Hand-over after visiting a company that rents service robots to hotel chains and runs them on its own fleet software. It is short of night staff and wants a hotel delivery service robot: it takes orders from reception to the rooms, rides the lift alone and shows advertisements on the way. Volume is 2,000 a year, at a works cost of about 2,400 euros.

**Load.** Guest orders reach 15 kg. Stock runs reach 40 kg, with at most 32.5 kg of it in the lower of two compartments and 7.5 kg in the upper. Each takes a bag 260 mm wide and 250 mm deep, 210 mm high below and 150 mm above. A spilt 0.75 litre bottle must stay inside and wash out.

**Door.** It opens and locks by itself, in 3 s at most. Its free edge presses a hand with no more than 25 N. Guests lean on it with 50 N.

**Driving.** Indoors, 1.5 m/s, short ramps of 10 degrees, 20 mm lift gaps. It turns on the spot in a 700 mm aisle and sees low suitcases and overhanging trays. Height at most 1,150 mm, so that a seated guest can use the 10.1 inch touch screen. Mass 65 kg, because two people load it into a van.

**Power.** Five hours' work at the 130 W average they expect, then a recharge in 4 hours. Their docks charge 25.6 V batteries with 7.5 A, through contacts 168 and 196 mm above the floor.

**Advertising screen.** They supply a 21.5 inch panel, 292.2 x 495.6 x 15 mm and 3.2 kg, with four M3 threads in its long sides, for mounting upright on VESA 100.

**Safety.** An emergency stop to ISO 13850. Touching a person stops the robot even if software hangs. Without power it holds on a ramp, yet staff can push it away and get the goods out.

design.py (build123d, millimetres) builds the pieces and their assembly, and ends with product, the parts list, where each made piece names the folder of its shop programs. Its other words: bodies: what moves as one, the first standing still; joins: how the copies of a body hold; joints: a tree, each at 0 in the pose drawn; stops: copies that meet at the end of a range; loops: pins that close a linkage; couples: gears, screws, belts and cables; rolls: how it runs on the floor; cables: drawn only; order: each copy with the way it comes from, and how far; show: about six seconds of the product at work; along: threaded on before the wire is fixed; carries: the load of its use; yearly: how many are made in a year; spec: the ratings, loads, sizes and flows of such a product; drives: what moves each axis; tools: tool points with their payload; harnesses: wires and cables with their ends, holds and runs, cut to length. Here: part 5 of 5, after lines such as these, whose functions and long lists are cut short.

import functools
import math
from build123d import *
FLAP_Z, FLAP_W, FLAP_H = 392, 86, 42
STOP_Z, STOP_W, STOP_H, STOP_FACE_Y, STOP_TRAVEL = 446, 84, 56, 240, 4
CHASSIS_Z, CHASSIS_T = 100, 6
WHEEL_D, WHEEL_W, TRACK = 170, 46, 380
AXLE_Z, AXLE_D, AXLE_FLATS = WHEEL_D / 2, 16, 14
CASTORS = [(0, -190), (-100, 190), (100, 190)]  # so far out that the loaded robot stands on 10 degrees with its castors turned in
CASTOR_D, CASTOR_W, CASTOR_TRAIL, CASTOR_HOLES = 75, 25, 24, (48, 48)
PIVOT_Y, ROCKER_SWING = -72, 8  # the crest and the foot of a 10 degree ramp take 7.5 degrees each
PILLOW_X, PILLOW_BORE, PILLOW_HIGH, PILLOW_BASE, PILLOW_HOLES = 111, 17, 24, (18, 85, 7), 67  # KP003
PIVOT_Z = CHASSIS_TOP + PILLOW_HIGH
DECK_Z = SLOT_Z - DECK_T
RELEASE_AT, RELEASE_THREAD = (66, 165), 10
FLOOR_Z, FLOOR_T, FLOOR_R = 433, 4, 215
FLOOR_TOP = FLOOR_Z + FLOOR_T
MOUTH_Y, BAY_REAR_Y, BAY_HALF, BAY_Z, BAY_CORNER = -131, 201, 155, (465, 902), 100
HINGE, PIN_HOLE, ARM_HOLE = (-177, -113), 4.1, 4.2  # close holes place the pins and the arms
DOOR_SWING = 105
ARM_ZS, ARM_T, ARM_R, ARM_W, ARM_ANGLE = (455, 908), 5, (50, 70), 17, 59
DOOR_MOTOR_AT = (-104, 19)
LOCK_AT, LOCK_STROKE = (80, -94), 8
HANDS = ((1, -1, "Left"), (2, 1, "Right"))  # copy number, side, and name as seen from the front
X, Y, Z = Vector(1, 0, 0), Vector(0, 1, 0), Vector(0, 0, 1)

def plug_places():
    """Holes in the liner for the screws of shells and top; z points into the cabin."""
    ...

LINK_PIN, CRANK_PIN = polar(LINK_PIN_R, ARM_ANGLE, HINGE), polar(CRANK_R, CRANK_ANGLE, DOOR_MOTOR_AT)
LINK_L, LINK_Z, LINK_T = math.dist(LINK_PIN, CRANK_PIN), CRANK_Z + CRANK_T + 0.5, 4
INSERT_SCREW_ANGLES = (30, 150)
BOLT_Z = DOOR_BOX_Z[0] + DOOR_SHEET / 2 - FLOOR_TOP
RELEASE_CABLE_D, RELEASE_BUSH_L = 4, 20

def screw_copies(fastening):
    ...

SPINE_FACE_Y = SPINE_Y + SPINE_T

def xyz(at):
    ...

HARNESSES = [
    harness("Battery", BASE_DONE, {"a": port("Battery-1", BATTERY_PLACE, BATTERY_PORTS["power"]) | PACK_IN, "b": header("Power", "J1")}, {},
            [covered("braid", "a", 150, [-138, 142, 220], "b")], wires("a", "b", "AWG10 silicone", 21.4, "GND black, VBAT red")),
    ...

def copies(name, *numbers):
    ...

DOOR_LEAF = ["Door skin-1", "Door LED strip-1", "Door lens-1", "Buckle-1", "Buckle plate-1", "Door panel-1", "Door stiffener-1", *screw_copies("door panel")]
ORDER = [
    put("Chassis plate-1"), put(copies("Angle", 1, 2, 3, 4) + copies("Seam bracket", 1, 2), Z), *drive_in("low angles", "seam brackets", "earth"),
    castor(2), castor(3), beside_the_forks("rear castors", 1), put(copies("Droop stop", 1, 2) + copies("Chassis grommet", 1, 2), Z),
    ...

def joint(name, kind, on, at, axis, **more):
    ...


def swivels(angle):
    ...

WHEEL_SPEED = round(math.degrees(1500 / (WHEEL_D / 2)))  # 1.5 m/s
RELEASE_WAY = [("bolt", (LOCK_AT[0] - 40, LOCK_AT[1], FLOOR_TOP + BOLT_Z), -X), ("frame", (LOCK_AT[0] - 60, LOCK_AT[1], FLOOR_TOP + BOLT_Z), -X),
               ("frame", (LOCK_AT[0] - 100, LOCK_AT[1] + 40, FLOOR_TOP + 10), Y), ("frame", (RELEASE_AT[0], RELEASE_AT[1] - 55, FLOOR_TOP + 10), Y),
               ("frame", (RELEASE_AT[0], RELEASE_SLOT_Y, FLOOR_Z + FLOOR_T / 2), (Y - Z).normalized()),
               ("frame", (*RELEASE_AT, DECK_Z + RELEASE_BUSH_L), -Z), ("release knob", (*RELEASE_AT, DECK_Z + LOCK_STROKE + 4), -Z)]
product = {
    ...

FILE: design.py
    "bodies": {
        "frame": ["Chassis plate-1"],
        "suspension": ["Rocker plate-1", "Castor plate-1", *[f"{name}-{k}" for name in ("Rocker arm", "Pivot pin", "Pillow block insert", "Hub motor stator", "Bump stop") for k in (1, 2)],
                       *screw_copies("rocker plate"), *screw_copies("front castor"), *[screw for a in INSERT_SCREW_ANGLES for screw in screw_copies(f"inserts {a}")]],
        **{f"{hand.lower()} wheel": [f"Hub motor rotor-{k}", f"Tyre-{k}"] for k, _, hand in HANDS},
        **{f"castor swivel {k}": [f"Castor fork-{k}"] for k in (1, 2, 3)},
        **{f"castor wheel {k}": [f"Castor wheel-{k}"] for k in (1, 2, 3)},
        "door": [*DOOR_LEAF, "Link sleeve-2", *screw_copies("arm pin"), *copies("Hinge arm", 1, 2), *copies("Hinge bush", 1, 2), *screw_copies("lower arm"), *screw_copies("upper arm")],
        "door crank": ["Door motor shaft-1", "Clutch hub-1", "Clutch nut-1", "Crank-1", "Link sleeve-1", *screw_copies("clutch"), *screw_copies("crank pin")],
        "door link": ["Link-1"],
        "bolt": ["Lock bolt-1"],
        "release knob": ["Release knob-1"],
        "stop button": ["Stop plunger-1", "Stop cap-1"],
        "switch flap": ["Switch flap-1", "Flap magnet-1"],
    },
    "joins": [
        *[[f"Pivot pin-{k}", f"Rocker arm-{k}", "press"] for k in (1, 2)],
        *[[f"Hinge bush-{k}", f"Hinge arm-{k}", "press"] for k in (1, 2)],
        *[[f"Droop stop-{k}", "Chassis plate-1", "glue"] for k in (1, 2)],
        *[[f"Bump stop-{k}", "Rocker plate-1", "glue"] for k in (1, 2)],
        *[[f"Clocking pin-{k}", bar, "press"] for k, bar in enumerate(copies("Front upright", 1, 2) + copies("Rear upright", 1, 2), 1)],
        *[[a, b, "glue"] for k, _, hand in HANDS for a, b in (
            (f"{hand} grille cloth-1", "Front skirt-1"), (f"{hand} skirt lens-1", "Front skirt-1"), (f"{hand} skirt LED strip-1", f"{hand} skirt lens-1"),
            (f"{hand} belt LED strip-1", f"{hand} shell-1"), (f"{hand} belt lens-1", f"{hand} shell-1"), (f"Battery pad-{k}", f"Battery clamp-{k}"),
            (f"Pod window-{k}", f"{hand} pod-1"), (f"Pod lens-{k}", f"{hand} pod-1"), (f"Pod LED strip-{k}", f"Pod lens-{k}"))],
        *[[f"{a}-1", f"{b}-1", "glue"] for a, b in (
            ("Sonar", "Sensor panel"), ("Door LED strip", "Door skin"), ("Door lens", "Door skin"), ("Buckle", "Door lens"), ("Buckle plate", "Buckle"), ("Glass tape", "Top cover"), ("Touch screen", "Glass tape"),
            ("Top cap", "Top cover"), ("Rear window", "Hatch"), ("Flap magnet", "Switch flap"), ("Stop cap", "Stop plunger"), ("Front ribbon switch", "Pan"),
            ("Rear ribbon switch", "Pan"), ("Front bumper", "Pan"), ("Rear bumper", "Pan"), ("Microphone array", "Top cover"), ("Vent membrane", "Top cover"))],
        ["Door stiffener-1", "Door panel-1", "weld"], ["Door buffer-1", "Sill-1", "glue"], ["Door buffer-2", "Door stop-1", "glue"],
        *[[f"Hole plug-{k}", "Liner-1", "snap"] for k in range(1, len(plug_places()) + 1)],
        ["Shelf-1", "Liner-1", "rests"], ["Drip tray-1", "Bay floor-1", "rests"],
    ],
    "joints": [
        joint("suspension", "hinge", "frame", (PILLOW_X, PIVOT_Y, PIVOT_Z), X, range=[-ROCKER_SWING, ROCKER_SWING], holds_by="load"),  # the floor sets it
        *[joint(f"{hand.lower()} wheel", "hinge", "suspension", (s * TRACK / 2, 0, AXLE_Z), X) for _, s, hand in HANDS],
        *[j for k, (x, y) in enumerate(CASTORS, 1) for j in (
            joint(f"castor swivel {k}", "hinge", "suspension" if y < 0 else "frame", (x, y, CHASSIS_Z - 10), Z),
            joint(f"castor wheel {k}", "hinge", f"castor swivel {k}", (x, y - CASTOR_TRAIL, CASTOR_D / 2), X))],
        joint("bolt", "slide", "frame", (LOCK_AT[0] - 10, LOCK_AT[1], FLOOR_TOP + BOLT_Z), -X, range=[0, LOCK_STROKE]),
        joint("release knob", "slide", "frame", (*RELEASE_AT, DECK_Z), -Z, range=[0, LOCK_STROKE]),
        joint("door", "hinge", "frame", (*HINGE, ARM_ZS[0]), -Z, range=[0, DOOR_SWING], after={"bolt": LOCK_STROKE}),
        joint("door crank", "hinge", "frame", (*DOOR_MOTOR_AT, FLOOR_Z), Z),
        joint("door link", "hinge", "door crank", (*CRANK_PIN, LINK_Z + LINK_T / 2), Z),
        joint("stop button", "slide", "frame", (0, SPINE_FACE_Y + 10, STOP_Z), -Y, range=[0, STOP_TRAVEL], holds_by=["Stop switch-1", "Stop plunger-1"]),
        joint("switch flap", "slide", "frame", (0, SPINE_FACE_Y, FLAP_Z), Y, range=[0, 60], loose=True),  # its magnet sticks to the spine
    ],
    "loops": [{"between": ["door link", "door"], "at": [*LINK_PIN, LINK_Z + LINK_T / 2], "axis": [0, 0, 1]}],
    "couples": [{"follows": "release knob", "drive": "bolt", "ratio": 1, "cable": True}],
    "cables": [{"d": RELEASE_CABLE_D, "finish": "black plastic", "through": [[body, xyz(at), xyz(way)] for body, at, way in RELEASE_WAY]}],
    "stops": [
        {"joint": "suspension", "at": -ROCKER_SWING, "between": ["Rocker arm-1", "Droop stop-1"]},
        {"joint": "suspension", "at": ROCKER_SWING, "between": ["Bump stop-1", "Chassis plate-1"]},
        *[{"joint": "release knob", "at": at, "between": ["Release knob-1", "Release bush-1"]} for at in (0, LOCK_STROKE)],
        *[{"joint": "door", "at": 0, "between": ["Door panel-1", f"Door buffer-{k}"]} for k in (1, 2)],
        {"joint": "door", "at": DOOR_SWING, "between": ["Crank-1", "Hinge base-1"]},
        *[{"joint": "bolt", "at": at, "between": ["Lock bolt-1", "Lock-1"]} for at in (0, LOCK_STROKE)],
        *[{"joint": "stop button", "at": at, "between": ["Stop plunger-1", "Stop switch-1"]} for at in (0, STOP_TRAVEL)],
    ],
    "rolls": {"along": [0, -1, 0], "wheels": [["left wheel", "Tyre-1"], ["right wheel", "Tyre-2"], *[[f"castor wheel {k}", f"Castor wheel-{k}"] for k in (1, 2, 3)]]},
    "drives": [
        *[{"joint": f"{hand.lower()} wheel", "by": [f"Hub motor stator-{k}", f"Hub motor rotor-{k}"], "rated": 7, "peak": 18, "speed": WHEEL_SPEED, "brake": True} for k, _, hand in HANDS],
        # The motor turns the crank; torque and speed are the least that crank and link pass to the door at the driver's current limit
        {"joint": "door", "by": ["Door motor-1", "Door motor shaft-1"], "rated": 2, "peak": 2, "speed": 44},
        {"joint": "bolt", "by": ["Lock-1", "Lock bolt-1"], "rated": 5, "peak": 10, "speed": 80},
    ],
    "tools": [{"on": "Bay floor-1", "at": [0, 35, BAY_Z[0]], "payload_kg": 15}],
    "carries": [{"on": ["Bay floor-1"], "newtons": 320}, {"on": ["Shelf-1"], "newtons": 75}],  # 40 kg in all, with half of the cabin's 15 kg on the shelf
    "harnesses": HARNESSES,
    "order": ORDER,
    "show": [
        {"move": {"roll": 120, **swivels(180)}, "seconds": 0.6},
        {"move": {"roll": 600}, "seconds": 1.2},
        {"light": True, "seconds": 0.4},
        {"move": {"bolt": LOCK_STROKE}, "seconds": 0.2},
        {"move": {"door": DOOR_SWING}, "seconds": 2.1},
        {"move": {"door": 0}, "seconds": 2.1},
        {"move": {"bolt": 0}, "seconds": 0.2},
        {"move": {"roll": 480, **swivels(0)}, "seconds": 0.6},
        {"move": {"roll": 0}, "seconds": 1},
    ],
    "spec": {"size": [550, 550, 1000], "grams": 65000, "volts": 25.6, "watts": 130, "run_hours": 5, "mates": [["Spine-1", "VESA 100"]]},
}
